Our agency runs the public grain and fertiliser depots, where crews still stack 50 kg sacks by hand.
We invite tenders for a bag palletizing robot arm, complete with its stand and gripper.

1. We will buy 120 a year. We want a middle-priced machine: price weighs heavily in the award, but so do ten years of service.
2. The sacks are woven, dusty and leak air. They measure up to 800 by 500 mm flat, lie 100 to 140 mm thick when filled, and weigh 50 kg. They arrive lengthwise on rollers at 100 mm pitch, with free gaps and open sides.
3. It must stack 8 sacks a minute with a 90° swing between pick-up and pallet, for 16 hours a day, 250 days a year.
4. Sack centres lie 1,350 to 2,250 mm from the robot's upright axis. Pallet decks are 450 mm above the floor and finished loads reach 1,800 mm. All stations lie within a 270° sweep. Sacks must stay level and be turned to suit the pattern.
5. The feet must stand on our concrete pads, 1,100 mm square. The whole machine may weigh 1,300 kg at most, for the depot forklift.
6. Depots supply 400 V three-phase and air at 6 bar.
7. If power or air fails, arm and sack must stay where they are. A fitter must be able to free each axis separately.
8. The tool mounting must follow ISO 9409-1-125-6-M10, as we own other grippers.
9. Depot fitters must be able to grease it without dismantling the arm, and to buy bearings and seals by standard designation from any dealer.
10. The maker should have a general machine-building shop for cutting, forming, welding, heat treatment, machining and painting, with access to foundries, forges, moulders, gear cutters and dealers in drives and pneumatics.

# The design

**What has to be carried, and how far out**

The sack is 50 kg and a gripper that can lift it will weigh about 65 kg, so I count 115 kg at the flange. Eight sacks a minute leave 7.5 s a cycle. Ten years make 8 × 60 × 16 × 250 × 10 = 19 million cycles, so fatigue of the welds matters more than plain strength.

A gantry over two pallets and a conveyor would span 4.5 m, and its posts would stand far outside a 1.1 m pad. I take a jointed arm on a turntable: waist, shoulder, elbow and a turning tool. The sack only has to stay level, so there is no need for a driven wrist. A tilt motor and reducer of some 20 kg at the wrist would add 20 × 9.81 × 2.36 = 460 N m at the shoulder. Two parallelograms of rods do the levelling without a motor: turntable, upper arm, rear rod and crank, then crank, forearm, front rod and wrist.

The upper arm is 1,280 mm and the forearm 1,380 mm, with the shoulder 1,315 mm above the floor. With the upper arm 60° forward and the forearm 25° down, the tool stands 124 + 1,109 + 1,251 + 275 = 2,759 mm out. What counts is the reach at the pallet. The opening fingers sweep 521 mm below the flange, so an empty deck at 450 mm puts the flange at 971 mm. There the arm covers 1,220 to 2,590 mm. For the top layer, with the flange near 2,320 mm so that the jaws can open above its neighbours, it still reaches 2,470 mm. A pallet straight on the floor would be served only from 1,600 to 2,260 mm, because the forearm stops 80° below level. The depots' raised decks avoid that.

**Torque at each axis**

At full stretch the sack and gripper put 115 × 9.81 × 2.36 = 2,660 N m on the shoulder. Arms, wrist, elbow drive and the jaws' end locks bring it to an estimated 6,980 N m. A 35 N m servo through 241:1 at 85% gives 7,170 N m, and the reducer is rated 7,000. At the 2,250 mm asked for, the upper arm leans 49° at most, which shortens every load's lever by at least sin 49° / sin 60°, so the shoulder needs at most 6,980 × sin 49° / sin 60° = 6,080. Full stretch has nothing to spare. The elbow drive is part of the reason: it sits on the elbow, where its 73 kg cost 73 × 9.81 × 1.11 = 790 N m. A drive at the base with a push rod would save that, but needs another set of pivots and ties the elbow's range to the shoulder's. I accept the load.

The elbow carries (115 + 48) × 9.81 × 1.38 = 2,210 N m from wrist and load and about 570 from the forearm. Its 139:1 reducer is rated 2,900, too close to call on estimated masses; the same servo could give 4,100.

For the waist I estimate 1,800 kg m² at full reach. A 90° swing in 1.8 s with 0.8 s ramps needs 1.96 rad/s², or 3,530 N m, against a peak of 5,800. With an empty return the root mean square over 7.5 s is about 2,080 N m, against 2,350 rated. The waist reducer is hollow, so its 3 kW servo stands beside it and drives a 108-tooth gear with a 26-tooth pinion, both case-hardened and ground in the bore. The cables rise through the middle.

The tool servo gives 4 × 105 × 0.85 = 357 N m; I rate the axis at 350. Sack and gripper have about 10 kg m², so reaching 200°/s in 0.2 s takes 175 N m.

**Welded tube, bored afterwards**

Cast arms would need large patterns that 120 machines a year repay slowly. I weld S235 tube and plate. The upper arm is 254 × 152 × 7.9 tube, at 6,980 N m / 429 cm³ = 16 MPa; the forearm is 203 × 152 × 6.35, at 11 MPa. The column is 305 × 152 × 15.9 and sees only 7 MPa as a beam. Its foot stands partly outside the drum below, though, so the platform bends there and the weld sees far more. A gusset behind the column leads its pull into the drum's wall, and the foot is bevelled and welded through. I estimate a range of 50 MPa at that weld against an endurance limit of 58; strain gauges must confirm it. Where the upper arm's tube meets its shoulder boss I estimate 60 MPa, just over that limit before any credit for stress relief. The toes of that weld are therefore ground, which handbooks credit with 1.3 × 58 = 75 MPa. That does nothing for the root inside the tube, whose own stress must still be checked.

Plates are cut by plasma or laser and tubes are sawn. Tube ends are coped on the mill to round bosses, and those of column and arms are bevelled on the wide walls. Welding pulls everything out of place, so each weldment is stress-relieved before its seats are faced and bored. The turntable is done in two stages: the base is welded and bored first, then the head goes on, and the shoulder's seat is bored last, square to the waist's. Reducers are centred by pilots and hold by screw friction; their dowels only clock the parts.

The rods are 51 × 32 × 3.2 tube with turned eyes, each on a sealed 3206 bearing and a 30 mm pin of 42CrMo4. The wrist swings on two sealed 6010 bearings.

**Holding a leaking sack**

Suction fails on woven, dusty cloth, and side pads would have to squeeze hard. I reach underneath instead: two jaws of eight stainless fingers at 100 mm pitch enter between the rollers. A 500 mm sack filled to 100 mm lies about 500 − 0.57 × 100 = 443 mm wide, and the shut jaws leave 474. Each jaw has a 63 mm cylinder: 1,680 N × 0.123 m × cos 24° = 189 N m. Sack and presser put about 40 N m on it at rest; I estimate up to 140 in a full-speed swing, still to be tested. A presser pan steadies the sack from above. It comes down to 85 mm above the fingertips, so a 100 mm sack is held. The frame is aluminium, to spare the shoulder. As the jaws open, their tips dip 41 mm, so the sack drops a little over 50 mm on to the stack, and a sack's thickness more where a jaw opens above a neighbour. I accept that for grain and fertiliser.

**Stops, cables and supply**

Every servo has a spring-applied brake. The shoulder's holds 55 × 241 = 13,255 N m. A non-return valve keeps air in the jaw cylinders. In a long failure that air leaks away, so a sprung lock in each cylinder's rear cover also catches the shut jaw. It needs to hold 140 / (0.123 × cos 24°) = 1,250 N, and I order 2,000. Only 29 mm are free between the cylinder's tail and the fully raised forearm, so the cover may grow no longer, and the lock hangs below it, where it is freed by hand. The pair weighs 0.4 kg and costs the shoulder 0.4 × 9.81 × 2.36 = 9 N m.

A board in the connector box releases each brake by its own button. In a power cut a 7 Ah battery in the cabinet feeds it; all four brakes draw 3.5 A, so it lasts over an hour.

Polyurethane buffers catch the arm leaning back, folding and rising, but each absorbs only 0.33 kJ, which is half speed. The cabinet must therefore get a safe speed limit near those ends, or the buffers must grow. Forward and down there is no buffer: the gripper meets floor or stand first, so the arm must be slung before a brake is released. In case it isn't, the cabinet shorts the windings of every motor whose drive is off, so that they brake a freed arm as it sinks; its speed must still be worked out. At the waist a soft 40 mm pin is meant to take a full-speed overrun, 0.5 × 1,800 × 1.75² = 2.8 kJ, by bending about 30°, and is then replaced; a test must confirm it.

Ten lines pass through a fixed tube of 69.85 mm bore. Between the grommets at the connector box and above the tube 1.3 m hang free, in a loop under the stand's top, which 165° of waist travel twists by about 125° a metre. Split clamps hold the lines on the upper arm, saddles on the forearm.

**Assembly and service**

The waist reducer goes into the turntable from below, and the turntable is lowered over the cable tube. Shoulder reducer, servo and upper arm follow, then elbow, forearm and crank. The wrist is built on the bench, pinned to the forearm and tied in by the rods; gripper and presser follow, then the connector box, the harness and the grease. Grease plugs are reached with a straight key on the finished robot.

**Against the brief**

- Sack size: met, 443 mm wide in jaws of 474. 50 kg: met at the shoulder, 6,080 of 7,000 N m at 2,250 mm; not shown at the elbow, 2,780 of 2,900 with the forearm level. Dust: the bearings are sealed, but the wear of the jaws' open bushes must be tested.
- Eight a minute: to be tested. Two swings take 3.6 s and two jaw strokes 1 s, which leaves 2.9 s for lifting and lowering. At full stretch 5.5 kW lifts at only 38°/s (5,500 × 0.85 / 6,980 = 0.67 rad/s).
- Ten years' duty: to be tested, at the column's foot and where the upper arm's tube meets its shoulder boss. There the ground toes pass on paper, at 60 of 75 MPa, but the need counts as missed until the stress at the weld's root is worked out. The reducers' life over 16 × 250 × 10 = 40,000 hours must be confirmed with their supplier. So must the end locks' life with theirs, as they catch at every sack, 19 million times.
- Reach and heights: met, 1,220 to 2,470 mm at the worst heights. Sweep: met, 330°.
- Level sacks, any direction: met, by the rods and a 360° tool axis.
- Pad: met, the feet cover 867 mm square. The centre of gravity can lie 0.7 m ahead, so eight M20 anchors are essential.
- Mass: a first estimate was 985 kg; the drawn parts add up to about 1,150 of 1,300, so arm, stand and gripper meet it. The cabinet isn't counted; 150 kg are left for it. To be weighed.
- 400 V and 6 bar: met by servos and cylinders. The floor cabinet with the servo drives, 24 V supply, battery, shorting contactors and safety relay is still to be designed.
- Holding on failure: brakes met (13,255 against 6,980 N m at the shoulder, 55 × 139 = 7,645 against 2,780 at the elbow); jaws met at rest, even without air, as sack and presser then pull 40 / (0.123 × cos 24°) = 360 N on a lock of 2,000. The jaws' hold in a fast stop is to be tested. Separate release: met, in a power cut from the cabinet's battery.
- Tool flange: met, six M10 on 125 mm, 80 mm recess, 10 mm dowel.
- Greasing: met. Bearings and seals of the pivots, jaws and cable tube: met. The reducers' own: missed, as they are not dealer stock, and another make of reducer would need new bolt circles.
- Price: not costed.
- Shop: met by cutting, bending, welding, machining and painting, with gears and drives from outside; the brake board needs an electronics supplier and the presser's bridge a zinc plater, both still to be found.

**To be done next**

Four answers hold up the release of the model that follows.

1. Work out the stress at the root of the upper arm's weld at the shoulder boss. If it is too high, the joint needs a change that the model doesn't have.
2. Work out from the motors' winding data how fast a freed arm sinks when it isn't slung.
3. Ask the agency: may the reducers' own bearings and seals come from us alone?
4. Add up the drawn masses beyond the elbow. Above 2,900 N m it needs a larger reducer.

design.py (build123d, millimetres) builds the pieces and their assembly, and ends with product, the parts list, where each made piece names the folder of its shop programs. Its other words: bodies: what moves as one, the first standing still; joins: how the copies of a body hold; joints: a tree, each at 0 in the pose drawn; stops: copies that meet at the end of a range; loops: pins that close a linkage; couples: gears, screws, belts and cables; cables: drawn only; order: each copy with the way it comes from, and how far; show: about six seconds of the product at work; stands: false if it is held, hung or bolted down; mounted: what a wall, door or bench holds; yearly: how many are made in a year; spec: the ratings, loads, sizes and flows of such a product; drives: what moves each axis; tools: tool points with their payload; unit: two parts of one bought reducer or screw. Part 1 of 5:

FILE: design.py
"""Four-axis bag palletizer: a welded arm with two levelling parallelograms, on a table, with a finger gripper."""
import functools
import math

from build123d import *


# ---------------------------------------------------------------- stock and standard sizes
SHEET_2, SHEET_3 = 2.28, 3.04
PLATE_5, PLATE_6, PLATE_10, PLATE_13, PLATE_16, PLATE_19, PLATE_25, PLATE_32, PLATE_38 = 4.76, 6.35, 9.53, 12.7, 15.88, 19.05, 25.4, 31.75, 38.1
GROUND_16 = 15.5  # a plate that is ground on both faces
FACED_19, FACED_25, FACED_32, FACED_38 = 17.5, 24, 30, 36.5  # what a plate keeps at a seat that is faced after welding
WELD_GAP = 0.2  # on the diameter of a piece that is set into a tube
ROOT_FACE = 1.5  # what a weld bevel leaves of a wall; the weld goes through it and fills the bevel, and is not drawn
SLIP, SPIGOT_SLIP, LARGE_SLIP = 0.02, 0.1, 0.18  # off a pilot or pin; off a spigot; off a large spigot
STEP_SLIP = 0.5  # off a step that only backs an O-ring
TIGHT = 0.01  # on a shaft that grips a bearing
LEAD = 0.8  # lead-in chamfers
EDGE_BREAK = 0.5  # on the open cut edges of pieces that are too large to tumble
CORD, GLAND_WIDTH, GLAND_DEPTH = 3, 4, 2.3  # O-rings and their recesses
CLEAR = {3: 3.4, 4: 4.5, 5: 5.5, 6: 6.6, 8: 9, 10: 11, 12: 13.5, 16: 17.5, 20: 22}
PITCH = {3: 0.5, 4: 0.7, 5: 0.8, 6: 1, 8: 1.25, 10: 1.5, 12: 1.75, 16: 2}
TAP_DRILL = {3: 2.5, 4: 3.3, 5: 4.2, 6: 5, 8: 6.8, 10: 8.5, 12: 10.2, 16: 14}
HEAD = {3: 5.5, 4: 7, 5: 8.5, 6: 10, 8: 13, 10: 16, 12: 18, 16: 24}
SOCKET = {3: 2.5, 4: 3, 5: 4, 6: 5, 8: 6, 10: 8, 12: 10, 16: 14}
COUNTERBORE = {6: 11, 8: 14.5, 10: 17.5}
DOWEL, VENT = 8, 5
GREASE, GREASE_PITCH = 8, 1  # taper plugs DIN 906 M8 x 1
INLET_SLOPE = 20  # of the drilling from a grease inlet into an adapter's bore
MARK_D, MARK_DEEP, MARK_EDGE = 3, 2, 6  # zero marks: each axis has a pair, which shows the motor turn in which its zero lies
PRESS = 0.02  # off a hole that grips a dowel or a bearing
DOWEL_SEAT = DOWEL - PRESS
DOWEL_WAY, DOWEL_WAY_DEEP = 8.5, 16  # drilled for a dowel that sits in a reducer: the pilot or spigot alone centres the piece, the dowel clocks it, and the screws carry the torque

# ---------------------------------------------------------------- skeleton: (ahead, up) in the plane of the arm, y across it
SHOULDER_AHEAD, SHOULDER_HEIGHT = 124, 1315
UPPER_ARM, UPPER_LEAN = 1280, 14
FOREARM, FOREARM_DROP = 1380, 39.5
FRONT_PIN, REAR_PIN = (320, 245), (-400, 240)  # on the crank, and again on wrist and turntable
TOOL_AHEAD, ARM_Y = 275, 77
TABLE_TURN = -5.5

# ---------------------------------------------------------------- table
TABLE_SIZE, TABLE_HEIGHT = 740, 740
LEG, LEG_WALL, LEG_PITCH = 127, 6.35, 607
RAIL, RAIL_WALL, RAIL_PITCH = 76.2, 4.763, 632
FOOT, ANCHOR_PITCH = 260, 200
CARRIER_PILOT, CARRIER_SINK, CARRIER_CIRCLE, DRAIN_CIRCLE = 330, 3, 280, 380
TUBE_D, TUBE_BORE, TUBE_FLANGE, TUBE_FLANGE_T = 80, 69.85, 100, 6  # cable tube
WAIST_DRAIN, KEY_HOLE_D = (65, 0), 20  # ways from below to the waist's grease drain and, one by one, to its case screws
# The waist's stop: a lug on the drum meets a sleeved pin 2 degrees past either end of the range. The sleeve takes a slow overrun. At full speed and reach
# (2.8 kJ) the pin bends by about 30 degrees under 100 kN and is then renewed
WAIST_MIDDLE, WAIST_SWING = TABLE_TURN + 90, 165  # in the middle of its range the arm points over the table's notch
STOP_RADIUS, STOP_BEARING = 265, 5  # on the table
STOP_BLOCK, STOP_SPIGOT, STOP_SINK = (82, 32), 60, 20  # diameter and height above the table; the pin's socket goes on into the spigot
STOP_PIN, STOP_PLAY, STOP_SLEEVE = (40, 125), 0.3, (60, 70)
STOP_LUG, STOP_LUG_FOOT, STOP_LUG_BLEND = (280, 60), (224, 128), 32  # how far each reaches from the waist's axis, and its width
WAIST_MARK = 90
BOX_TUBE, BOX_X, BOX_POST = (355.6, 152.4, 4.763), 50, 130  # connector box behind the table
BOX_W, BOX_H, BOX_DEEP = *BOX_TUBE[:2], PLATE_5 + BOX_POST
BOX_HANGERS = [(x, (BOX_H + PLATE_25) / 2) for x in (-150, -50, 50, 150)]
BOX_POSTS = [(x, y) for x in (-161, 0, 161) for y in (-59, 59)]
GASKET_W, GASKET_T, GASKET_SQUEEZED = 10, 4, 2.6
EARTH_AT, EARTH_STACK = (-100, 50), (0.7, 1)  # toothed washer and lug
ENTRY_AT, ENTRY_D, ENTRY_TWIST = (-125, -34), 63, 39
# Each cable of the harness: its diameter and its place in the bundle.
LANES = {"elbow power": (13, 14, -4), "elbow encoder": (7, 14, 8), "tool power": (10, -11, -6), "tool encoder": (7, -8, 4), "valves": (7, 1, 4), "air": (10, 0, -6),
         "waist power": (12, 3, -18), "waist encoder": (7, -8, -17), "shoulder power": (13, 5, 17), "shoulder encoder": (7, -7, 15)}
# Industrial connectors of sizes 24 and 16, so that neither plug fits the other: place, window and screw holes.
CONNECTORS = {"Power": ((80, 35), (112, 35), (130, 32)), "Signal": ((66, -25), (86, 35), (103, 32))}
AIR_INLET_AT, AIR_INLET_D = (143, -25), 20
BOARD_SIZE, BOARD_T, BOARD_AT, BOARD_HOLES, STANDOFF = (130, 90), 1.6, (-85, 12), (120, 80), 20
BOARD_TOP = BOX_DEEP + SHEET_3 - STANDOFF  # 17 under the lid; the tallest parts, the terminals, stand 14
CHANNELS, BUTTON_ROW, BUTTON_HIGH, BUTTON_D = [-48 + 25 * k for k in range(4)], -30.5, 5.1, 12  # one for each brake, on the board
SUPPLY_TERMINAL, BRAKE_TERMINAL = (63, -20), (63, 12)  # where the leads enter, on the board
LAMPS, LIGHT_PIPE = [*((x - 7, 5.5) for x in CHANNELS), (48, -33)], (3, 18)  # a red one for each brake, a green one for the supply
BATTERY, BATTERY_AT, BATTERY_HOLES = (76, 22, 22), (-85, -52), 64  # outside the lid, where it is changed with the controller on
TABLE_NOTCH = (8, 5)

# ---------------------------------------------------------------- waist and turntable
WAIST_FLANGE, WAIST_FLANGE_LOW, WAIST_FLANGE_HIGH = 430, 23, 64  # heights above the table
WAIST_SPIGOT, WAIST_CIRCLE = 360, 396
DRUM_D, DRUM_WALL = 431.8, 9.525
PLATFORM_L, PLATFORM_W, PLATFORM_TOP = 720, 600, 963
PLATFORM_UNDER = PLATFORM_TOP - PLATE_25
SKIRT, SKIRT_WALL, SKIRT_INSET = 50.8, 3.175, 10
SEAL_D, SEAL_T = 100, 10  # shaft seal 80 x 100 x 10
FILLER_PLUGS, FILLER, FILLER_PITCH = [(-34, -130), (22, -156)], 16, 1.5  # the waist's gear room is filled through one and breathes through the other
PINION_WAY = 78
GUIDE, GUIDE_POSTS, GUIDE_HIGH, GUIDE_TWIST = (122, 100), (104, 80), 20, 56  # grips the harness over the cable tube
MODULE, GEAR_TEETH, PINION_TEETH, BACKLASH, ROOT_RADIUS = 2.5, 108, 26, 0.12, 0.9
GEAR_FACE, GEAR_BORE, GEAR_CIRCLE, GEAR_HEIGHT = 25, 116, 145, 162
PINION_FACE, PINION_HUB, PINION_LENGTH = 30, 52, 76
GEAR_CENTRES, WAIST_MOTOR_BEARING = MODULE * (GEAR_TEETH + PINION_TEETH) / 2, 5  # the servo lifts straight out, past the shoulder housing
MOTOR_PLATE, MOTOR_PLATE_CORNER = (184, 210), 20
HOUSING_D, HOUSING_WALL, HOUSING_NEAR, HOUSING_FAR = 393.7, 25.4, 41, 241
COLUMN, COLUMN_Y = (304.8, 152.4, 15.875), (HOUSING_NEAR + HOUSING_FAR) / 2  # depth, width, wall; its foot's weld has 14 of land beside the seal's seat
GUSSET, GUSSET_NOSE, GUSSET_Y = (120, 190), 8, 172  # leads the pull of the column's back into the drum's wall
BRACKET, BRACKET_HOLES = (138, 38), [(286, -55), (286, -112)]  # cable bracket; its holes in the column
ANCHOR_ROOT, ANCHOR_TIP = 170, 84

# ---------------------------------------------------------------- shoulder and upper arm
# The reducer's flange is screwed to the housing's end, and a guard ring covers the screws
SHOULDER_FLANGE, SHOULDER_FLANGE_T, GUARD_HOLE = 395, 30, 343
SHOULDER_FLANGE_Y = HOUSING_NEAR - SHOULDER_FLANGE_T
SHOULDER_SPIGOT, SHOULDER_BORE_DEEP, SHOULDER_CIRCLE, SHOULDER_SCREW_SINK = 353, 60, 374, 11
SHOULDER_MOTOR_Y, SHOULDER_PLUG_CIRCLE = 126, 290  # the reducer's own motor flange
BOSS_D, BOSS_WALL, BOSS_NEAR, BOSS_FAR = 304.8, 9.525, -175, -10
SHOULDER_BOSS_WALL, SHOULDER_BOSS_FLARE = 19.05, 20  # behind its thin rim the shoulder's boss thickens at this angle, as the arm's near wall bends it where it overhangs the disc
UPPER_TUBE = (254, 152.4, 7.938)
UPPER_Y = (BOSS_NEAR + BOSS_FAR) / 2
UPPER_WALL_Y = UPPER_Y + UPPER_TUBE[1] / 2
UPPER_VENTS = [(330, 95), (930, -60)]
UPPER_DIAPHRAGMS = (230, 1050)
SHOULDER_DISC_Y, SHOULDER_LAND, OUTPUT_PILOT = -76, 262, 48
GROUP_FIRST, GROUP_ROWS = 100, [(112, (-24, -12, 0, 12, 24)), (84, (-16, 0, 16))]  # three groups of screws: radius, angles
DISC_PLUG, DISC_DOWEL = (115, 50), (105, 280)  # radius, angle

# ---------------------------------------------------------------- elbow and forearm
ELBOW_DISC_Y, ELBOW_DISC_T, ELBOW_CASE, ELBOW_SPIGOT, ELBOW_CIRCLE = -124, 28, 280, 160, 254
WELD_BEVEL = 5  # on both faces of the elbow disc: its welds lie inside these, and are faced flush with it
ADAPTER_D, ADAPTER_T, ADAPTER_CIRCLE, ADAPTER_STEP = 232, 41, 206, 8
ADAPTER_NOSE, TOOL_NOSE = (130, 27), (116, 7.5)  # diameter and length of the pilots that centre the servos' adapters in the reducers themselves
ELBOW_INLET, TOOL_INLET = (106, 165, 8), (48.5, 90, 34)  # grease in, beside the servo: radius, angle, and the height at which it turns inward
ELBOW_OUTLET, TOOL_OUTLET = 157.5, 105  # angles of the outlets in the reducers' cases, beyond their gears
FORE_TUBE = (203.2, 152.4, 6.35)
FORE_BOSS_D, FORE_BOSS_W, FORE_BOSS_WALL = 254, 165, 9.525
FORE_DISC_Y, FORE_CIRCLE, FORE_RING_Y, ACCESS_D, STUB_CIRCLE = 1, 150, 111, 176, 196
FORE_LAND, STUB_LAND = 224, 218
FORE_PLUG, FORE_VENTS = (890, -30), [(148, 0), (FOREARM + 64, 0)]
FORE_DIAPHRAGMS = (230, FOREARM - 70)
FORE_END_R, NOSE_R, NOSE_LEG, NOSE_CORNER, NOSE_HOLE = 101, 100, 20, 8, 12
SADDLE_STRIP, SADDLE_SPAN, SADDLE_HIGH, SADDLE_FOOT, SADDLE_BEND = (3, 19.05), 52, 31, 28, 6
FORE_SADDLES, FORE_HARNESS_Y = (190, 700, 1250), 42

# ---------------------------------------------------------------- limits and buffered stops of the arm
LEAN_LIMITS, FOLD_LIMITS, SLOPE_LIMITS = (-40, 60), (35, 125), (-80, 15)  # upper arm forward of upright; between the two arms; forearm above level
# Three buffers are met 1 degree past a limit: when the arm leans back, when it folds and when the forearm rises. Each gives 22 mm, 3 to 5 degrees,
# for 0.33 kJ, which is that axis at half speed; squeezed so far, it still keeps the jaw cylinders off forearm and housing
OVERRUN, BUFFER, BUFFER_STUD = 1, (50, 45), (10, 25)
BUFFER_BLOCK, BUFFER_LOW, BUFFER_HIGH = (110, 22, 10), 26, 48  # length, rim round the stud, toe; the buffer's axis above the arm's wall
FOLD_RADIUS, LEAN_RADIUS = 240, 232
SHOULDER_LUG, SHOULDER_LUG_BEARING, SHOULDER_LUG_GAP = (49, 140), 152, 8  # its root, across the housing; it reaches over the reducer's flange
SHOULDER_LUG_TIP = UPPER_WALL_Y + BUFFER_HIGH - BUFFER[0] / 2

# ---------------------------------------------------------------- harness clamps: two halves close on a rubber liner that has a way for each line
CLAMP_W, CLAMP_WALL, CLAMP_EAR, LINER_FLANGE, LINER_SQUEEZE = 25, 5, 7, 2, 0.4
ARM_LINES, ARM_LINES_MIDDLE = ("elbow power", "elbow encoder", "tool power", "tool encoder", "valves", "air"), 2
# Each size: its opening, across and high, and its ways.
CLAMPS = {"Arm": ((46, 30), [(d, u - ARM_LINES_MIDDLE, v) for d, u, v in map(LANES.get, ARM_LINES)]), "Wrist": ((24, 15), [(10, -4.5, 0), (7, 5.5, 0)])}
CLAMP_HALF = {kind: high / 2 + CLAMP_WALL for kind, ((_, high), _) in CLAMPS.items()}
CLAMP_HOLES = {kind: (-across / 2 - CLAMP_EAR, across / 2 + CLAMP_EAR) for kind, ((across, _), _) in CLAMPS.items()}
UPPER_CLAMP_X, UPPER_HARNESS_Y, WRIST_CLAMP_X, WRIST_CLAMP_UP = (380, 690, 1000), -72, 138, 36

# ---------------------------------------------------------------- crank and rods
BAR = (50.8, 31.75, 3.175)
BAR_SPREAD = 12  # the crank's bars stand this far outside the lines between its pins
CRANK_NEAR, CRANK_FAR, PIVOT_BOSS_D, CRANK_HUB_D = 162, 201, 110, 130
CRANK_Y = (CRANK_NEAR + CRANK_FAR) / 2
CRANK_GUSSET_R, CRANK_GUSSET_HOLE = 150, (136, 52)  # the hole's radius and angle; the crank hangs by it while it is painted
STUB_FLANGE, STUB_FLANGE_T, STUB_SHOULDER = 216, 16, 62
CRANK_BEARING, CRANK_CAP_CIRCLE = (50, 90, 30.2), 110  # 3210
ROD_BEARING, EYE_CAP_CIRCLE = (30, 62, 23.8), 82  # 3206
EYE_D, EYE_W, PIN_SPACER, PIN_SPACER_D = 100, 35, 13, 40
EYE_FAR = CRANK_FAR + PIN_SPACER + ROD_BEARING[2]
PIN_HEAD, PIN_HEAD_T, WASHER_T, DRAW = 44, 6, 6, 0.5  # a pin ends DRAW short, so that its screw clamps the stack

# ---------------------------------------------------------------- wrist
WRIST_W, WRIST_H, WRIST_FLOOR_L = 248, 144, 184
WRIST_INSIDE = WRIST_W - 2 * PLATE_19
WRIST_L = TOOL_AHEAD + WRIST_FLOOR_L / 2 + PLATE_13
NOTCH_R, NOTCH_DEEP = 88, 62
WRIST_HOLES = [(345, 48), (290, 62)]  # tapped, for a second valve
FLOOR_LAND, FLOOR_T = 164, 23  # the seats in both faces of the floor
FLOOR_FACING = (PLATE_25 - FLOOR_T) / 2
WRIST_BEARING = (50, 80, 16)  # 6010
WRIST_HUB_D, WRIST_HUB_W, WRIST_HUB_BORE, WRIST_HUB_SEAT, WRIST_SPACER_D = 82, 170, 52, -56, 60
CAP_D, CAP_T, CAP_SPIGOT, CAP_CIRCLE = 118, 6, 3, 100
WRIST_SHAFT = WRIST_W - 2 * CAP_SPIGOT
WRIST_SHOULDER = WRIST_SHAFT / 2 - WRIST_BEARING[2] - DRAW
LEVER_LEAN, LEVER_W, LEVER_BOSS_T = 20, 104, 18
LEVER_TUBE, LEVER_TUBE_GAP = (101.6, 50.8, 3.175), 82
LEVER_GAP = LEVER_TUBE[1]
WRIST_SHIM, LEVER_SHIM = (80, 63, 0.5), (42, 30, 1)  # DIN 988, chosen on assembly to take up the weldment's width
TOOL_CASE, TOOL_CASE_T, TOOL_SPIGOT, TOOL_CIRCLE = 159, 16, 124, 144
TOOL_ADAPTER_D, TOOL_ADAPTER_FOOT, TOOL_ADAPTER_NECK, TOOL_ADAPTER_H, TOOL_ADAPTER_STEP = 160, 12, 112, 54, 3
TOOL_DROP, FLANGE_T, FLANGE_SCREW_SINK = 56, 26, 16.5
FLANGE_D, FLANGE_CIRCLE, FLANGE_RECESS, FLANGE_RECESS_DEEP, FLANGE_DOWEL = 160, 125, 80, 8, 10  # ISO 9409-1-125-6-M10: 160 h8 outside, 80 H7 recess
TOOL_OUTPUT_PILOT, TOOL_OUTPUT_CIRCLE, TOOL_OUTPUT_DOWEL, TOOL_MARK = 32, 60, [(-47, 0)], 75
DOWEL_SLOT, DOWEL_SLOT_DEEP = (DOWEL + 2, DOWEL + 2 * SLIP), 12  # radial, so that the pilot alone centres the flange and the dowel only clocks it
VALVE_BRACKET, VALVE_BRACKET_UP, VALVE_BRACKET_BEND = (120, 140, 44), 44, 5  # ahead, across, high
VALVE_BODY, VALVE_COIL, VALVE_Y, VALVE_UP, VALVE_HOLES = (40, 76, 52), (34, 36, 46), 115, 86, 50
COIL_AT, COIL_HOLES, COIL_GRIP = PLATE_5 + 23, [(0, -14), (0, 14)], 30

# ---------------------------------------------------------------- gripper: x across the sack, y along it, z from the tool flange
TOP_PLATE, TOP_PLATE_T, PLATE_RECESS = (266, 266), PLATE_16, 4  # its recess centres it on the flange's outside
PLATE_SLOT = (FLANGE_DOWEL + 2, FLANGE_DOWEL + 2 * SLIP)  # radial, so that the flange's dowel only clocks the plate
CLIP_X, CLIP_BORE, CLIP_BAND, CLIP_TAB = -120, 16, 2.5, 22  # grips the hoses under the plate
RISER, RISER_X, RISER_HOLES = (112, 25.4, 47.62), 77, 70
PROFILE, PROFILE_L, PROFILE_Y = 80, 830, 140  # 80 x 80, slot 8
SLOT_PITCH, SLOT_W, SLOT_LIP, SLOT_ROOM, SLOT_DEEP = 40, 8.2, 4.3, 20, 13
SLOT_Y = PROFILE_Y - SLOT_PITCH / 2
END_CAP_T, CORNER_HOLLOW, CORNER_PITCH = 4, 4.5, 69.5
FRAME_TOP = -TOP_PLATE_T - RISER[2]
FRAME_UNDER = FRAME_TOP - PROFILE
FRAME_SIDE = PROFILE_Y + PROFILE / 2
JAW_X, JAW_Z, JAW_OPEN = 220, -209, 48
CARRIER_IN, CARRIER_OUT, CARRIER_L, CARRIER_SCREW_X, CRANK_NOTCH = -40, 87, 414, (-25, 60), (63, 30)  # from the jaw's shaft
HOOK_W, HOOK_LIP, HOOK_REACH = 22, 9, 12
HOOK_Y = FRAME_SIDE + 0.2 + HOOK_W / 2
BLOCK_W, BLOCK_T, BLOCK_BELOW, BLOCK_SCREWS = 76.2, 25.4, 38, 56
BLOCK_ABOVE = FRAME_UNDER - PLATE_13 - JAW_Z
JAW_BEARING, JAW_SPACER = (25, 52, 15), 3  # 6205
LEVER_Y = FRAME_SIDE + BLOCK_T + JAW_SPACER
JAW_SHAFT = 2 * (LEVER_Y + PLATE_16 - DRAW)
# The shaft's end screws clamp levers, spacers, inner rings, sleeves and crank in one stack; the bearing blocks are tightened last.
JAW_SLEEVE = (31.75, 25.4, FRAME_SIDE + BLOCK_T - JAW_BEARING[2] - GROUND_16 / 2)
JAW_KEY, JAW_KEYWAY = (8, 7, 14), (4, 3.3)  # DIN 6885 B: two in each lever and in the crank
JAW_CAP_D, JAW_CAP_T, JAW_HUB_R = 48, 5, 45
FINGERS, FINGER_PITCH = 8, 100
FINGER_IN, FINGER_OUT, FINGER_ROOT, FINGER_KNEE, FINGER_TIP, FINGER_HEEL, FINGER_NOSE = 17, 45, -85, -275, -160, 26, 11  # shut: outward and up from the shaft
FINGER_RAIL, FINGER_RAIL_L, FINGER_RAIL_AT = (12.7, 31.75), 730, (-105, -195)
LEVER_SEAT = FINGER_OUT + FINGER_RAIL[0]
LEVER_OUTLINE = [(0, 0), (30, 33.5), (80, -20), (89, -75), (82, -130), (82, -215), (LEVER_SEAT, -215), (LEVER_SEAT, -78), (36, -48), (0, -45)]
STROKE, CLEVIS_PIN, TRUNNION_X, TRUNNION_PIN = 100, 16, 380, 16
JAW_CRANK = STROKE / 2 / math.sin(math.radians(JAW_OPEN / 2))
CYLINDER_TILT = 4  # its tail hangs low, and passes 29 under the fully raised forearm
CRANK_OPEN = math.radians(JAW_OPEN / 2 - CYLINDER_TILT)  # the open jaw's crank leans inward by this
CYLINDER_REACH = (TRUNNION_X - JAW_X + JAW_CRANK * math.sin(CRANK_OPEN)) / math.cos(math.radians(CYLINDER_TILT))
CYLINDER_Z = JAW_Z + JAW_CRANK * math.cos(CRANK_OPEN) - CYLINDER_REACH * math.sin(math.radians(CYLINDER_TILT))
CROSS_PLATE, CROSS_SCREWS = (76.2, 2 * FRAME_SIDE), 40
CROSS_RELIEF = (76, 7)  # under the cylinder
TRUNNION_W, TRUNNION_H, TRUNNION_Y, TRUNNION_SCREWS, BUSH_D = 70, 112, 39, 44, 18
BRIDGE, BRIDGE_WEBS, BRIDGE_RISE, BRIDGE_BEND = (88.9, 280), 186, 44, 9  # a hat section that rises between the profiles
PRESSER_BODY, PRESSER_STROKE, PRESSER_PLATE, PRESSER_HOLES = (64, 130, 160), 100, 20, (40, 90)  # the pan comes down to 70 above the fingers
PAN, PAN_BEND = (100, 320, 36), 3
PAN_RELIEF = PAN_BEND + SHEET_2 + 2
MANIFOLD, MANIFOLD_HOLES, SENSOR_BOX, SENSOR_BOX_Y, SENSOR_HOLES = (30, 60, 30), 48, (70, 30, 20), -68, 58

# ---------------------------------------------------------------- servos: shaft along +z from the flange
LARGE = dict(frame=180, flange=18, spigot=114.3, circle=200, screw=12, web=15, shaft=35, reach=79, key=(10, 8, 56), keyway=(5, 3.3), cap=116, cap_length=70, power=32, signal=22,
             bearing=(45, 75, 16), spigot_t=3.2, o_ring=(130, 3))
ARM_SERVO, WAIST_SERVO = dict(LARGE, length=315), dict(LARGE, length=250)
TOOL_SERVO = dict(frame=80, flange=10, spigot=70, circle=90, screw=6, web=8, shaft=19, reach=35, key=(6, 6, 22), keyway=(3.5, 2.8), cap=74, cap_length=45, power=18, signal=14,
                  bearing=(25, 37, 7), length=140, spigot_t=3, o_ring=(73, 1.5))
SERVO_SOCKET, SERVO_SEAL_SINK, SERVO_LEAD = 22, 1.5, 0.5  # the shaft's seal lies this far behind the spigot's face; the lead-in of spigot and seat
PINION_RING = (45, 35, 2.5)  # DIN 988 supporting ring on the shaft's shoulder: it holds the pinion off the servo's face
PINION_AT = LARGE["spigot_t"] + PINION_RING[2]

LOW = (Align.CENTER, Align.CENTER, Align.MIN)
FLIP = Rot(180, 0, 0)


# ================================================================ features
def polar(radius, angle):
    return radius * math.cos(math.radians(angle)), radius * math.sin(math.radians(angle))


def around(circle, count, first=0):
    return [polar(circle / 2, first + 360 * k / count) for k in range(count)]


def corners(x, y):
    return [(i * x / 2, j * y / 2) for i in (-1, 1) for j in (-1, 1)]


def bearing_of(point):
    return math.degrees(math.atan2(point[1], point[0]))


def rod(d, z0, z1, at=((0, 0),), mode=Mode.ADD, on=Plane.XY):
    with Locations(*(Location(on) * Pos(x, y, min(z0, z1)) for x, y in at)):
        Cylinder(d / 2, abs(z1 - z0), align=LOW, mode=mode)


def bore(d, z0, z1, at=((0, 0),), on=Plane.XY):
    rod(d, z0, z1, at, Mode.SUBTRACT, on)


def blind_thread(size, mouth, end, at=((0, 0),), on=Plane.XY):
    """A tapped hole whose drill goes three pitches deeper."""
    bore(size, mouth, end, at, on)
    bore(TAP_DRILL[size], end, end + math.copysign(3 * PITCH[size], end - mouth), at, on)


def radial(angle, z):
    return Plane((0, 0, z), z_dir=(*polar(1, angle), 0))


def grease_port(mouth, end, at=((0, 0),), on=Plane.XY):
    bore(GREASE, mouth, mouth + math.copysign(10, end - mouth), at, on)
    bore(GREASE - GREASE_PITCH, mouth, end, at, on)


def inlet_drilling(radius, angle, height):
    """Its z runs from the foot of an inlet, up across the adapter's bore and over the far rim."""
    run, rise = polar(1, INLET_SLOPE)
    return Plane((*polar(radius, angle), height), z_dir=(*polar(-run, angle), rise))


def grease_inlet(top, radius, angle, height):
    grease_port(top, height - 5, [polar(radius, angle)])
    bore(VENT, 0, radius, on=inlet_drilling(radius, angle, height))


def zero_mark(outside, angle, z):
    bore(MARK_D, outside / 2 - MARK_DEEP, outside / 2 + 1, on=radial(angle, z))


def lead_in(d, z, way=1, at=(0, 0), size=LEAD):
    """The chamfer at the mouth of a bore that opens toward `way`."""
    with Locations(Pos(*at, z - way * size) * Rot(0 if way > 0 else 180, 0, 0)):
        Cone(d / 2, d / 2 + size, size, align=LOW, mode=Mode.SUBTRACT)


def break_edges(*heights):
    """Chamfers the edges that the piece has so far at these heights."""
    chamfer([edge for z in heights for edge in edges().filter_by_position(Axis.Z, z - 0.01, z + 0.01)], EDGE_BREAK)


def seat(d, thickness, sides=(1,)):
    """A through bore for a spigot, with an O-ring's recess on the given sides."""
    bore(d, 0, thickness)
    for way in sides:
        mouth = thickness if way > 0 else 0
        bore(d + 2 * GLAND_WIDTH, mouth, mouth - way * GLAND_DEPTH)
        lead_in(d, mouth - way * GLAND_DEPTH, way, size=0.5)


def gland(cord):
    """Width and depth of an O-ring's groove."""
    return GLAND_WIDTH * cord / CORD, GLAND_DEPTH * cord / CORD


def servo_groove(s, face):
    """A servo's O-ring lies in the face of its seat, so that the bore comes up to the face and centres the short spigot."""
    d, cord = s["o_ring"]
    width, depth = gland(cord)
    revolve(half_section([(d + 2 * width, face - depth, face)], [(d, face - depth, face)], 0), Axis.Z, mode=Mode.SUBTRACT)


def slab(x0, x1, y0, y1, z0, z1, mode=Mode.ADD):
    with Locations(((x0 + x1) / 2, (y0 + y1) / 2, (z0 + z1) / 2)):
        Box(abs(x1 - x0), abs(y1 - y0), abs(z1 - z0), mode=mode)


def half_section(outside, inside=(), lead=LEAD):
    """The section of a turned piece from its steps, (diameter, from z, to z), with every outer corner chamfered."""
    inside = inside or [(0, outside[0][1], outside[-1][2])]
    points = [(d / 2, z) for d, *ends in outside for z in ends] + [(d / 2, z) for d, *ends in inside[::-1] for z in ends[::-1]]
    outline = []
    for a, b, c in zip(points[-1:] + points, points, points[1:] + points[:1]):
        u, v = Vector(a) - Vector(b), Vector(c) - Vector(b)
        size = min(lead, u.length / 3, v.length / 3)
        if b[0] and size > 0.2 and v.cross(u).Z > 0:
            outline += [tuple(Vector(b) + w.normalized() * size)[:2] for w in (u, v)]
        else:
            outline.append(b)
    with BuildSketch(Plane.XZ, mode=Mode.PRIVATE) as section:
        Polygon(*outline, align=None)
    return section.sketch


def spin(outside, inside=(), lead=LEAD):
    revolve(half_section(outside, inside, lead), Axis.Z)


def rounded(width, height, radius, plane=Plane.XY, wall=0):
    with BuildSketch(plane, mode=Mode.PRIVATE) as section:
        RectangleRounded(width, height, radius)
        if wall:
            RectangleRounded(width - 2 * wall, height - 2 * wall, radius - wall, mode=Mode.SUBTRACT)
    return section.sketch


def box_tube(section, start, end):
    """A length of rectangular tube along x: its depth along y, its width along z."""
    depth, width, wall = section
    extrude(rounded(depth, width, 2 * wall, Plane.YZ.offset(start), wall), end - start)


def saddle_foot(section, d):
    """How far from the centre of a round boss the tube's narrow walls meet it."""
    return math.sqrt((d / 2) ** 2 - (section[0] / 2 - section[2]) ** 2)


def bevelled_cope(section, d, x=0):
    """Fits a tube's end to a round boss, for a weld through the whole wall: the wide walls are bevelled, and the square ends of the narrow ones open a V by themselves."""
    _, width, wall = section
    bore(d, -width, width, [(x, 0)])
    for side in (-1, 1):
        lead_in(d, side * width / 2, side, (x, 0), wall - ROOT_FACE)


def keyway_section(d, width, depth, two=False, corner=0.5):
    half = [(d / 2 + depth - corner, -width / 2), (d / 2 + depth, corner - width / 2)]
    end = half + [(x, -y) for x, y in half[::-1]]
    return end + ([(-x, -y) for x, y in end] if two else [(0, width / 2), (0, -width / 2)])


def keyway(d, width, depth, z0, z1, two=False):
    with BuildSketch(Plane.XY.offset(z0), mode=Mode.PRIVATE) as section:
        Polygon(*keyway_section(d, width, depth, two), align=None)
    extrude(section.sketch, z1 - z0, mode=Mode.SUBTRACT)


def key_seat(d, width, length, depth, z, side=1):
    with BuildSketch(Plane((side * (d / 2 - depth), 0, z), x_dir=(0, 0, 1), z_dir=(side, 0, 0)), mode=Mode.PRIVATE) as slot:
        SlotOverall(length, width)
    extrude(slot.sketch, depth + 1, mode=Mode.SUBTRACT)


def gear_outline(teeth, z):
    """Involute teeth of 20 degrees, one of them on +x."""
    pitch = MODULE * teeth / 2
    base, root, tip = pitch * math.cos(math.radians(20)), pitch - 1.25 * MODULE, pitch + MODULE
    involute = lambda r: math.tan(a := math.acos(min(base / r, 1))) - a
    half = lambda r: math.degrees((math.pi * MODULE / 2 - BACKLASH) / (2 * pitch) + involute(pitch) - involute(r))
    with BuildSketch(Plane.XY.offset(z), mode=Mode.PRIVATE) as outline:
        with BuildLine():
            for k in range(teeth):
                middle = 360 * k / teeth
                for side in (-1, 1):
                    ThreePointArc(*(polar(r, middle + side * half(r)) for r in (root, pitch, tip)))
                Line(polar(tip, middle - half(tip)), polar(tip, middle + half(tip)))
                Line(polar(root, middle + half(root)), polar(root, middle + 360 / teeth - half(root)))
        make_face()
        fillet([v for v in vertices() if math.hypot(v.X, v.Y) < root + 0.01], ROOT_RADIUS)
    return outline.sketch


def ring(d, hole, length, lead=0.5):
    with BuildPart() as part:
        spin([(d, 0, length)], [(hole, 0, length)], lead)
    return part.part


def pipe(d, wall, length, mark=None):
    with BuildPart() as part:
        rod(d, 0, length)
        bore(d - 2 * wall, 0, length)
        if mark:
            zero_mark(d, *mark)
    return part.part


def cover_ring(d, hole, circle):
    with BuildPart() as part:
        rod(d, 0, PLATE_5)
        bore(hole, 0, PLATE_5)
        bore(CLEAR[6], 0, PLATE_5, around(circle, 4, 45))
    return part.part


# ================================================================ hole patterns
CARRIER_SCREWS, CARRIER_DOWEL = around(CARRIER_CIRCLE, 16), [polar(CARRIER_CIRCLE / 2, 11.25)]
DRAINS = around(DRAIN_CIRCLE, 4, 45)
WAIST_SCREWS, WAIST_DOWELS = around(WAIST_CIRCLE, 16), around(WAIST_CIRCLE, 2, 11.25)
STOP_AT = polar(STOP_RADIUS, STOP_BEARING)
GEAR_SCREWS = around(GEAR_CIRCLE, 8)
WAIST_MOTOR_AT = polar(GEAR_CENTRES, WAIST_MOTOR_BEARING)
LARGE_SCREWS, SMALL_SCREWS = around(LARGE["circle"], 4, 45), around(TOOL_SERVO["circle"], 4, 45)
SHOULDER_SCREWS, SHOULDER_DOWELS, GUARD_SCREWS = around(SHOULDER_CIRCLE, 24, 7.5), around(SHOULDER_CIRCLE, 2), around(SHOULDER_CIRCLE, 4, 45)
SHOULDER_PLUGS = around(SHOULDER_PLUG_CIRCLE, 2, 90)
UPPER_SCREWS = [polar(r, GROUP_FIRST + 120 * k + a) for k in range(3) for r, angles in GROUP_ROWS for a in angles]
ELBOW_SCREWS, ELBOW_DOWELS = around(ELBOW_CIRCLE, 16, 11.25), around(ELBOW_CIRCLE, 2)
ADAPTER_SCREWS, ELBOW_PLUG = around(ADAPTER_CIRCLE, 4), [polar(ELBOW_CIRCLE / 2, ELBOW_OUTLET)]
FORE_SCREWS, FORE_DOWEL = around(FORE_CIRCLE, 15), [(45, 0)]
STUB_SCREWS = around(STUB_CIRCLE, 6)
TOOL_SCREWS, TOOL_ADAPTER_SCREWS = around(TOOL_CIRCLE, 12), around(TOOL_CIRCLE, 4, 45)
OUTPUT_SCREWS, FLANGE_SCREWS, FLANGE_DOWEL_AT = around(TOOL_OUTPUT_CIRCLE, 8), around(FLANGE_CIRCLE, 6, 30), [(FLANGE_CIRCLE / 2, 0)]
CAP_SCREWS, EYE_SCREWS, HUB_SCREWS = around(CAP_CIRCLE, 4, 45), around(EYE_CAP_CIRCLE, 4, 45), around(CRANK_CAP_CIRCLE, 4, 45)
VALVE_SCREWS = [(s * VALVE_HOLES / 2 - VALVE_Y, VALVE_UP - 14) for s in (-1, 1)]
RISER_SCREWS = [(x + s * RISER_HOLES / 2, y) for x, y in corners(2 * RISER_X, 2 * SLOT_Y) for s in (-1, 1)]
BLOCK_SCREWS_AT = corners(BLOCK_SCREWS, 2 * FRAME_SIDE + BLOCK_T)
CARRIER_HOLES, CROSS_HOLES = [(x, s * SLOT_Y) for x in CARRIER_SCREW_X for s in (-1, 1)], corners(CROSS_SCREWS, 2 * SLOT_Y)
TRUNNION_SCREWS_AT = corners(TRUNNION_SCREWS, 2 * TRUNNION_Y + PLATE_16)
FINGER_AT = [(k - (FINGERS - 1) / 2) * FINGER_PITCH for k in range(FINGERS)]
LEVER_AT = [s * (LEVER_Y + PLATE_16 / 2) for s in (-1, 1)]
CRANK_SLOT, LEVER_SLOT = JAW_KEY[2] + JAW_KEY[0], 2 * JAW_KEY[2]  # a lever's key seat runs out at the shaft's end
LEVER_KEY_Y = LEVER_Y + PLATE_16 - 0.1 - JAW_KEY[2] / 2  # the jaw cap shuts the key in
LEVER_SLOT_AT = [s * (LEVER_KEY_Y - 0.3 + (LEVER_SLOT - CRANK_SLOT) / 2) for s in (-1, 1)]
BOARD_POSTS = [(BOARD_AT[0] + x, BOARD_AT[1] + y) for x, y in corners(*BOARD_HOLES)]
BUTTONS = [(BOARD_AT[0] + x, BOARD_AT[1] + BUTTON_ROW) for x in CHANNELS]
WINDOWS = [(BOARD_AT[0] + x, BOARD_AT[1] + y) for x, y in LAMPS]
BATTERY_SCREWS = [(BATTERY_AT[0] + s * BATTERY_HOLES / 2, BATTERY_AT[1]) for s in (-1, 1)]
CONNECTOR_SCREWS = [(x + u, y + v) for (x, y), _, holes in CONNECTORS.values() for u, v in corners(*holes)]
MANIFOLD_SCREWS, SENSOR_SCREWS = [(0, s * MANIFOLD_HOLES / 2) for s in (-1, 1)], [(s * SENSOR_HOLES / 2, SENSOR_BOX_Y) for s in (-1, 1)]


# ================================================================ table and connector box
def make_table_top():
    with BuildPart() as part:
        extrude(rounded(TABLE_SIZE, TABLE_SIZE, 6), PLATE_25)
        extrude(rounded(TABLE_NOTCH[0], 2 * TABLE_NOTCH[1], 3, Plane((0, -TABLE_SIZE / 2, 0))), PLATE_25, mode=Mode.SUBTRACT)
        break_edges(0, PLATE_25)
        bore(CARRIER_PILOT, PLATE_25 - CARRIER_SINK, PLATE_25)
        lead_in(CARRIER_PILOT, PLATE_25)
        bore(TUBE_FLANGE + 0.2, PLATE_25 - CARRIER_SINK - TUBE_FLANGE_T, PLATE_25)
        bore(TUBE_D, 0, PLATE_25)
        lead_in(TUBE_D, 0, -1, size=EDGE_BREAK)
        bore(CLEAR[16], 0, PLATE_25, CARRIER_SCREWS)
        bore(DOWEL_WAY, PLATE_25 - CARRIER_SINK - DOWEL_WAY_DEEP, PLATE_25, CARRIER_DOWEL)
        bore(VENT, 0, PLATE_25, DRAINS)
        bore(CLEAR[12], 0, PLATE_25, [WAIST_DRAIN])
        bore(KEY_HOLE_D, 0, PLATE_25, WAIST_SCREWS[:1])
        bore(STOP_SPIGOT + 1, 0, PLATE_25, [STOP_AT])
        bore(MARK_D, PLATE_25 - MARK_DEEP, PLATE_25, [polar(WAIST_FLANGE / 2 + MARK_D, WAIST_MARK)])
        back = Plane((BOX_X, TABLE_SIZE / 2, -BOX_H / 2), x_dir=(-1, 0, 0), z_dir=(0, 1, 0))
        blind_thread(6, 0, -16, BOX_HANGERS, back)
    return part.part


def make_stop_block():
    """The socket of the stop pin, welded to both faces of the table top."""
    d, high = STOP_BLOCK
    with BuildPart() as part:
        spin([(STOP_SPIGOT, -PLATE_25, 0), (d, 0, high)], [(CLEAR[12], -PLATE_25, -STOP_SINK), (STOP_PIN[0] + STOP_PLAY, -STOP_SINK, high)])
    return part.part


def make_stop_pin():
    d, length = STOP_PIN
    with BuildPart() as part:
        spin([(d, 0, length)], lead=1.5)
        blind_thread(12, 0, 18)
    return part.part


LEG_LENGTH = TABLE_HEIGHT - PLATE_25 - PLATE_19


def make_table_leg():
    with BuildPart() as part:
        box_tube((LEG, LEG, LEG_WALL), 0, LEG_LENGTH)
    return part.part


def make_table_rail():
    with BuildPart() as part:
        box_tube((RAIL, RAIL, RAIL_WALL), -(LEG_PITCH - LEG) / 2, (LEG_PITCH - LEG) / 2)
    return part.part


def make_table_foot():
    with BuildPart() as part:
        extrude(rounded(FOOT, FOOT, 8), PLATE_19)
        bore(32, 0, PLATE_19)  # vents the leg
        bore(CLEAR[20], 0, PLATE_19, corners(ANCHOR_PITCH, ANCHOR_PITCH)[1:3])
    return part.part


TUBE_LENGTH = PLATFORM_TOP + 6 - TABLE_HEIGHT + CARRIER_SINK


def make_cable_tube():
    with BuildPart() as part:
        spin([(TUBE_FLANGE, -TUBE_FLANGE_T, 0), (TUBE_D - SLIP, 0, TUBE_LENGTH)], [(TUBE_BORE, -TUBE_FLANGE_T, TUBE_LENGTH)], 1.5)
    return part.part


def channel(width, height, thickness, radius, plane):
    """The section of a U that is bent from sheet, standing on its web."""
    with BuildSketch(plane, mode=Mode.PRIVATE) as section:
        with Locations((0, height)):
            RectangleRounded(width, 2 * height, radius + thickness)
            RectangleRounded(width - 2 * thickness, 2 * (height - thickness), radius, mode=Mode.SUBTRACT)
        with Locations((0, 2 * height)):
            Rectangle(2 * width, 2 * height, mode=Mode.SUBTRACT)
    return section.sketch


def make_box_back():
    """It stands above the wall as a flange, by which the box hangs on the table's edge."""
    with BuildPart() as part:
        extrude(rounded(BOX_W, BOX_H + PLATE_25, 2 * BOX_TUBE[2], Plane((0, PLATE_25 / 2, 0))), PLATE_5)
        break_edges(0, PLATE_5)
        bore(CLEAR[6], 0, PLATE_5, BOX_HANGERS)
        bore(6, 0, PLATE_5, [EARTH_AT])
        bore(CLEAR[4], 0, PLATE_5, BOX_POSTS)
        bore(ENTRY_D, 0, PLATE_5, [ENTRY_AT])
    return part.part


def make_box_wall():
    """Welded to the back all round. The posts hold the lid off it, by the squeezed gasket."""
    with BuildPart() as part:
        extrude(rounded(BOX_W, BOX_H, 2 * BOX_TUBE[2], wall=BOX_TUBE[2]), BOX_POST - GASKET_SQUEEZED)
    return part.part


def make_box_lid():
    with BuildPart() as part:
        extrude(rounded(BOX_W, BOX_H, 2 * BOX_TUBE[2]), SHEET_3)
        break_edges(0, SHEET_3)
        bore(CLEAR[4], 0, SHEET_3, BOX_POSTS + BATTERY_SCREWS + CONNECTOR_SCREWS)
        bore(6, 0, SHEET_3, [BATTERY_AT])
        bore(4.2, 0, SHEET_3, BOARD_POSTS)
        bore(BUTTON_D, 0, SHEET_3, BUTTONS)
        bore(LIGHT_PIPE[0], 0, SHEET_3, WINDOWS)
        bore(AIR_INLET_D + 0.5, 0, SHEET_3, [AIR_INLET_AT])
        for at, window, _ in CONNECTORS.values():
            extrude(rounded(*window, 2, Plane((*at, 0))), SHEET_3, mode=Mode.SUBTRACT)
    return part.part


def make_brake_board():
    with BuildPart() as part:
        slab(-BOARD_SIZE[0] / 2, BOARD_SIZE[0] / 2, -BOARD_SIZE[1] / 2, BOARD_SIZE[1] / 2, 0, BOARD_T)
        bore(3.2, 0, BOARD_T, corners(*BOARD_HOLES))
    return part.part


# ================================================================ turntable
def make_drum_ring():
    with BuildPart() as part:
        rod(DRUM_D, 0, FACED_38)
        seat(WAIST_SPIGOT, FACED_38, (-1,))
        blind_thread(16, 0, 22, WAIST_SCREWS)  # blind, like every tapped hole in the wall of a grease room
        bore(DOWEL_WAY, 0, DOWEL_WAY_DEEP, WAIST_DOWELS)  # blind too, so that no grease runs out past the dowels
    return part.part


def make_stop_lug():
    (tip, wide), (foot, root) = STOP_LUG, STOP_LUG_FOOT
    side = [(0, root / 2), (foot, root / 2), (foot, wide / 2), (tip, wide / 2)]
    with BuildPart() as part:
        with BuildSketch():
            Polygon(*((x, -y) for x, y in side), *side[::-1], align=None)
            bend = lambda k: [v for v in vertices() if math.dist((v.X, abs(v.Y)), side[k]) < 0.01]
            fillet(bend(2), STOP_LUG_BLEND)
            fillet(bend(3), 12)
            Circle(DRUM_D / 2, mode=Mode.SUBTRACT)
        extrude(amount=PLATE_19)
    return part.part


SHELL_LENGTH = PLATFORM_UNDER - TABLE_HEIGHT - WAIST_FLANGE_HIGH - FACED_38


def make_drum_shell():
    return pipe(DRUM_D, DRUM_WALL, SHELL_LENGTH)


def make_platform():
    with BuildPart() as part:
        extrude(rounded(PLATFORM_L, PLATFORM_W, 4), PLATE_25)
        break_edges(0, PLATE_25)
        bore(TUBE_D + 4, 0, PLATE_25)
        bore(SEAL_D, PLATE_25 - SEAL_T, PLATE_25)
        lead_in(SEAL_D, PLATE_25)
        bore(PINION_WAY, 0, PLATE_25, [WAIST_MOTOR_AT])  # its rim takes a seal weld to the motor plate
        bore(FILLER, 0, PLATE_25, FILLER_PLUGS)
        blind_thread(6, PLATE_25, PLATE_25 - 12, corners(*GUIDE_POSTS))
    return part.part


def make_cable_guide():
    with BuildPart() as part:
        extrude(rounded(*GUIDE, 8), PLATE_5)
        bore(ENTRY_D, 0, PLATE_5)
        bore(CLEAR[6], 0, PLATE_5, corners(*GUIDE_POSTS))
    return part.part

def skirt(length):
    with BuildPart() as part:
        box_tube((SKIRT, SKIRT, SKIRT_WALL), -length / 2, length / 2)
        for side in (-1, 1):
            split(bisect_by=Plane((side * (length - SKIRT) / 2, 0, 0), z_dir=(-side, 1, 0)), keep=Keep.TOP)
    return part.part


SKIRT_L, SKIRT_W = PLATFORM_L - 2 * SKIRT_INSET, PLATFORM_W - 2 * SKIRT_INSET


def make_long_skirt():
    return skirt(SKIRT_L)


def make_short_skirt():
    return skirt(SKIRT_W)


def make_motor_plate():
    with BuildPart() as part:
        extrude(rounded(*MOTOR_PLATE, MOTOR_PLATE_CORNER), FACED_19)
        bore(LARGE["spigot"], 0, FACED_19)
        lead_in(LARGE["spigot"], FACED_19, size=SERVO_LEAD)
        servo_groove(LARGE, FACED_19)
        bore(12, 0, FACED_19, LARGE_SCREWS)
    return part.part


COLUMN_LENGTH = SHOULDER_HEIGHT - PLATFORM_TOP


def make_column():
    with BuildPart() as part:
        box_tube(COLUMN, saddle_foot(COLUMN, HOUSING_D), COLUMN_LENGTH)
        chamfer(faces().sort_by(Axis.X)[-1].outer_wire().edges(), COLUMN[2] - ROOT_FACE)  # for the weld at its foot
        bevelled_cope(COLUMN, HOUSING_D)
        bore(8, -COLUMN[1], COLUMN[1], BRACKET_HOLES)
    return part.part


def make_column_gusset():
    """Its corner is snipped, so that the weld at the column's foot runs through."""
    (long, high), nose, snip = GUSSET, GUSSET_NOSE, 20
    with BuildPart() as part:
        with BuildSketch():
            Polygon((snip, 0), (long, 0), (long, nose), (nose, high), (0, high), (0, snip), align=None)
        extrude(amount=PLATE_16)
    return part.part


def make_cable_bracket():
    x, y = BRACKET_HOLES[0]
    with BuildPart() as part:
        extrude(rounded(BRACKET[1], BRACKET[0], 3, Plane((x, y + 20 - BRACKET[0] / 2, 0))), PLATE_6)
        bore(CLEAR[8], 0, PLATE_6, BRACKET_HOLES)
        bore(8, 0, PLATE_6, [(x, -142), (x, -160)])  # for cable ties
    return part.part


def make_shoulder_housing():
    length = HOUSING_FAR - HOUSING_NEAR
    with BuildPart() as part:
        rod(HOUSING_D, 0, length)
        bore(HOUSING_D - 2 * HOUSING_WALL, 0, length)
        break_edges(length)
        bore(SHOULDER_SPIGOT, 0, SHOULDER_BORE_DEEP)
        lead_in(SHOULDER_SPIGOT, 0, -1)
        blind_thread(10, 0, 24, SHOULDER_SCREWS)
        bore(DOWEL_WAY, 0, 20, SHOULDER_DOWELS)
    return part.part


def make_shoulder_lug():
    """x runs outward from the shoulder's axis, y across the arm."""
    (near, far), root = SHOULDER_LUG, HOUSING_D / 2
    under, top, tip = root + SHOULDER_LUG_GAP, LEAN_RADIUS + BUFFER[0] / 2, SHOULDER_LUG_TIP
    with BuildPart() as part:
        with BuildSketch():
            Polygon((root, near), (under, near), (under, tip), (top, tip), (top, tip + BUFFER[0]), (under, far), (root, far), align=None)
        extrude(amount=PLATE_38)
    return part.part


def make_guard_ring():
    with BuildPart() as part:
        rod(SHOULDER_FLANGE, 0, SHEET_3)
        bore(GUARD_HOLE, 0, SHEET_3)
        break_edges(0, SHEET_3)
        extrude(rounded(10, 4, 1.5, Plane((-GUARD_HOLE / 2, 0, 0))), SHEET_3, mode=Mode.SUBTRACT)  # the boss's zero mark faces it with the upper arm upright
        bore(CLEAR[4], 0, SHEET_3, GUARD_SCREWS)
    return part.part


def make_anchor_arm():
    span = math.hypot(*REAR_PIN)
    with BuildPart() as part:
        with BuildSketch():
            Polygon((150, -ANCHOR_ROOT / 2), (span, -ANCHOR_TIP / 2), (span, ANCHOR_TIP / 2), (150, ANCHOR_ROOT / 2), align=None)
            Circle(HOUSING_D / 2, mode=Mode.SUBTRACT)
            with Locations((span, 0)):
                Circle(PIVOT_BOSS_D / 2, mode=Mode.SUBTRACT)
        extrude(amount=PLATE_25)
    return part.part


def make_centre_gear():
    with BuildPart() as part:
        extrude(gear_outline(GEAR_TEETH, 0), GEAR_FACE)
        bore(GEAR_BORE, 0, GEAR_FACE)
        lead_in(GEAR_BORE, 0, -1)
        bore(CLEAR[8], 0, GEAR_FACE, GEAR_SCREWS)
    return part.part


def make_waist_pinion():
    with BuildPart() as part:
        rod(PINION_HUB, 0, PINION_LENGTH - PINION_FACE)
        with Locations((0, 0, PINION_LENGTH - PINION_FACE - 2)):
            Cone(PINION_HUB / 2, PINION_HUB / 2 + 2, 2, align=LOW)
        extrude(gear_outline(PINION_TEETH, PINION_LENGTH - PINION_FACE), PINION_FACE)
        bore(LARGE["shaft"], 0, PINION_LENGTH)
        lead_in(LARGE["shaft"], 0, -1)
        keyway(LARGE["shaft"], LARGE["key"][0], LARGE["keyway"][1], 0, PINION_LENGTH)
    return part.part


# ================================================================ upper arm
def make_upper_arm_tube():
    foot = saddle_foot(UPPER_TUBE, BOSS_D)
    with BuildPart() as part:
        box_tube(UPPER_TUBE, foot, UPPER_ARM - foot)
        for x in (0, UPPER_ARM):
            bevelled_cope(UPPER_TUBE, BOSS_D, x)
        bore(VENT, -UPPER_TUBE[1], UPPER_TUBE[1], UPPER_VENTS)
        bore(6, -UPPER_TUBE[0], 0, [(x, UPPER_HARNESS_Y - UPPER_Y + u) for x in UPPER_CLAMP_X for u in CLAMP_HOLES["Arm"]], Plane.XZ)
    return part.part


def buffer_block(high):
    """A knee that stands on an arm's wall, with a buffer screwed into its upright edge."""
    length, rim, toe = BUFFER_BLOCK
    with BuildPart() as part:
        with BuildSketch():
            Polygon((0, 0), (0, high + rim), (-rim, high + rim), (-length, toe), (-length, 0), align=None)
        extrude(amount=PLATE_38)
        blind_thread(BUFFER_STUD[0], 0, -BUFFER_STUD[1] - 3, [(high, PLATE_38 / 2)], Plane.YZ)
    return part.part


def make_high_buffer_block():
    return buffer_block(BUFFER_HIGH)


def make_low_buffer_block():
    return buffer_block(BUFFER_LOW)


def make_arm_boss():
    length = BOSS_FAR - BOSS_NEAR
    with BuildPart() as part:
        rod(BOSS_D, 0, length)
        bore(BOSS_D - 2 * BOSS_WALL, 0, length)
        break_edges(0, length)
        zero_mark(BOSS_D, 90, length - MARK_EDGE)
    return part.part


def make_shoulder_boss():
    """Its far end is bored out round the reducer's nose, and the disc lies on the step."""
    length, mouth, throat = BOSS_FAR - BOSS_NEAR, BOSS_D - 2 * BOSS_WALL, BOSS_D - 2 * SHOULDER_BOSS_WALL
    flare = (SHOULDER_BOSS_WALL - BOSS_WALL) / math.tan(math.radians(SHOULDER_BOSS_FLARE))
    with BuildPart() as part:
        rod(BOSS_D, 0, length)
        bore(throat, 0, length)
        bore(mouth, SHOULDER_DISC_Y - BOSS_NEAR, length)
        Cone(mouth / 2, throat / 2, flare, align=LOW, mode=Mode.SUBTRACT)
        break_edges(0, length)
        zero_mark(BOSS_D, 90, length - MARK_EDGE)
    return part.part


def diaphragm(section, vent):
    depth, width, wall = section
    with BuildPart() as part:
        extrude(rounded(depth - 2 * wall - WELD_GAP, width - 2 * wall - WELD_GAP, wall), PLATE_6)
        bore(vent, 0, PLATE_6)
    return part.part


def make_upper_diaphragm():
    return diaphragm(UPPER_TUBE, 70)


BOSS_DISC = BOSS_D - 2 * BOSS_WALL - WELD_GAP


def make_shoulder_disc():
    with BuildPart() as part:
        rod(BOSS_DISC, 0, PLATE_32)
        bore(SHOULDER_LAND, FACED_32, PLATE_32)
        bore(OUTPUT_PILOT, 0, FACED_32)
        lead_in(OUTPUT_PILOT, FACED_32)
        bore(CLEAR[12], 0, FACED_32, UPPER_SCREWS)
        bore(CLEAR[GREASE], 0, FACED_32, [polar(*DISC_PLUG)])  # the way to the reducer's own grease plug
        bore(DOWEL_WAY, FACED_32 - DOWEL_WAY_DEEP, FACED_32, [polar(*DISC_DOWEL)])  # its floor shuts in the dowel, which is only pushed into the carrier
    return part.part


def make_elbow_disc():
    with BuildPart() as part:
        rod(BOSS_DISC, 0, ELBOW_DISC_T)
        chamfer(edges().filter_by(GeomType.CIRCLE), WELD_BEVEL)
        seat(ELBOW_SPIGOT, ELBOW_DISC_T, (1, -1))
        bore(CLEAR[12], 0, ELBOW_DISC_T, ELBOW_SCREWS)
        bore(10, 0, ELBOW_DISC_T, ADAPTER_SCREWS)
        bore(CLEAR[GREASE], 0, ELBOW_DISC_T, ELBOW_PLUG)  # the way to the reducer's grease outlet
        bore(DOWEL_WAY, 0, ELBOW_DISC_T, ELBOW_DOWELS)
    return part.part


def make_elbow_adapter():
    nose, reach = ADAPTER_NOSE
    with BuildPart() as part:
        spin([(nose - SLIP, -reach, -ADAPTER_STEP), (ELBOW_SPIGOT - STEP_SLIP, -ADAPTER_STEP, 0), (ADAPTER_D, 0, ADAPTER_T)],
             [(LARGE["spigot"], -reach, ADAPTER_T)], SERVO_LEAD)
        servo_groove(LARGE, ADAPTER_T)
        blind_thread(12, ADAPTER_T, ADAPTER_T - 22, LARGE_SCREWS)
        bore(CLEAR[10], 0, ADAPTER_T, ADAPTER_SCREWS)
        bore(COUNTERBORE[10], ADAPTER_T - 11, ADAPTER_T, ADAPTER_SCREWS)
        grease_inlet(ADAPTER_T, *ELBOW_INLET)
    return part.part


def make_cable_saddle():
    thick, wide = SADDLE_STRIP
    half = SADDLE_SPAN / 2
    with BuildPart() as part:
        with BuildLine(Plane.YZ) as path:
            FilletPolyline((half, 0), (half, SADDLE_HIGH), (-half, SADDLE_HIGH), (-half, thick / 2), (-half - SADDLE_FOOT, thick / 2), radius=SADDLE_BEND)
        with BuildSketch(Plane((0, half, 0))):
            Rectangle(wide, thick)
        sweep(path=path.wire())
    return part.part


# ================================================================ forearm
def nose_window(gap):
    """What is cut from the forearm's narrow walls at the wrist, and closed by the nose."""
    depth, width, wall = FORE_TUBE
    return rounded(2 * (depth + NOSE_LEG - gap), width - 2 * wall - 2 * gap, NOSE_CORNER - gap, Plane((FOREARM + depth, 0, 0), x_dir=(1, 0, 0), z_dir=(0, 1, 0)))
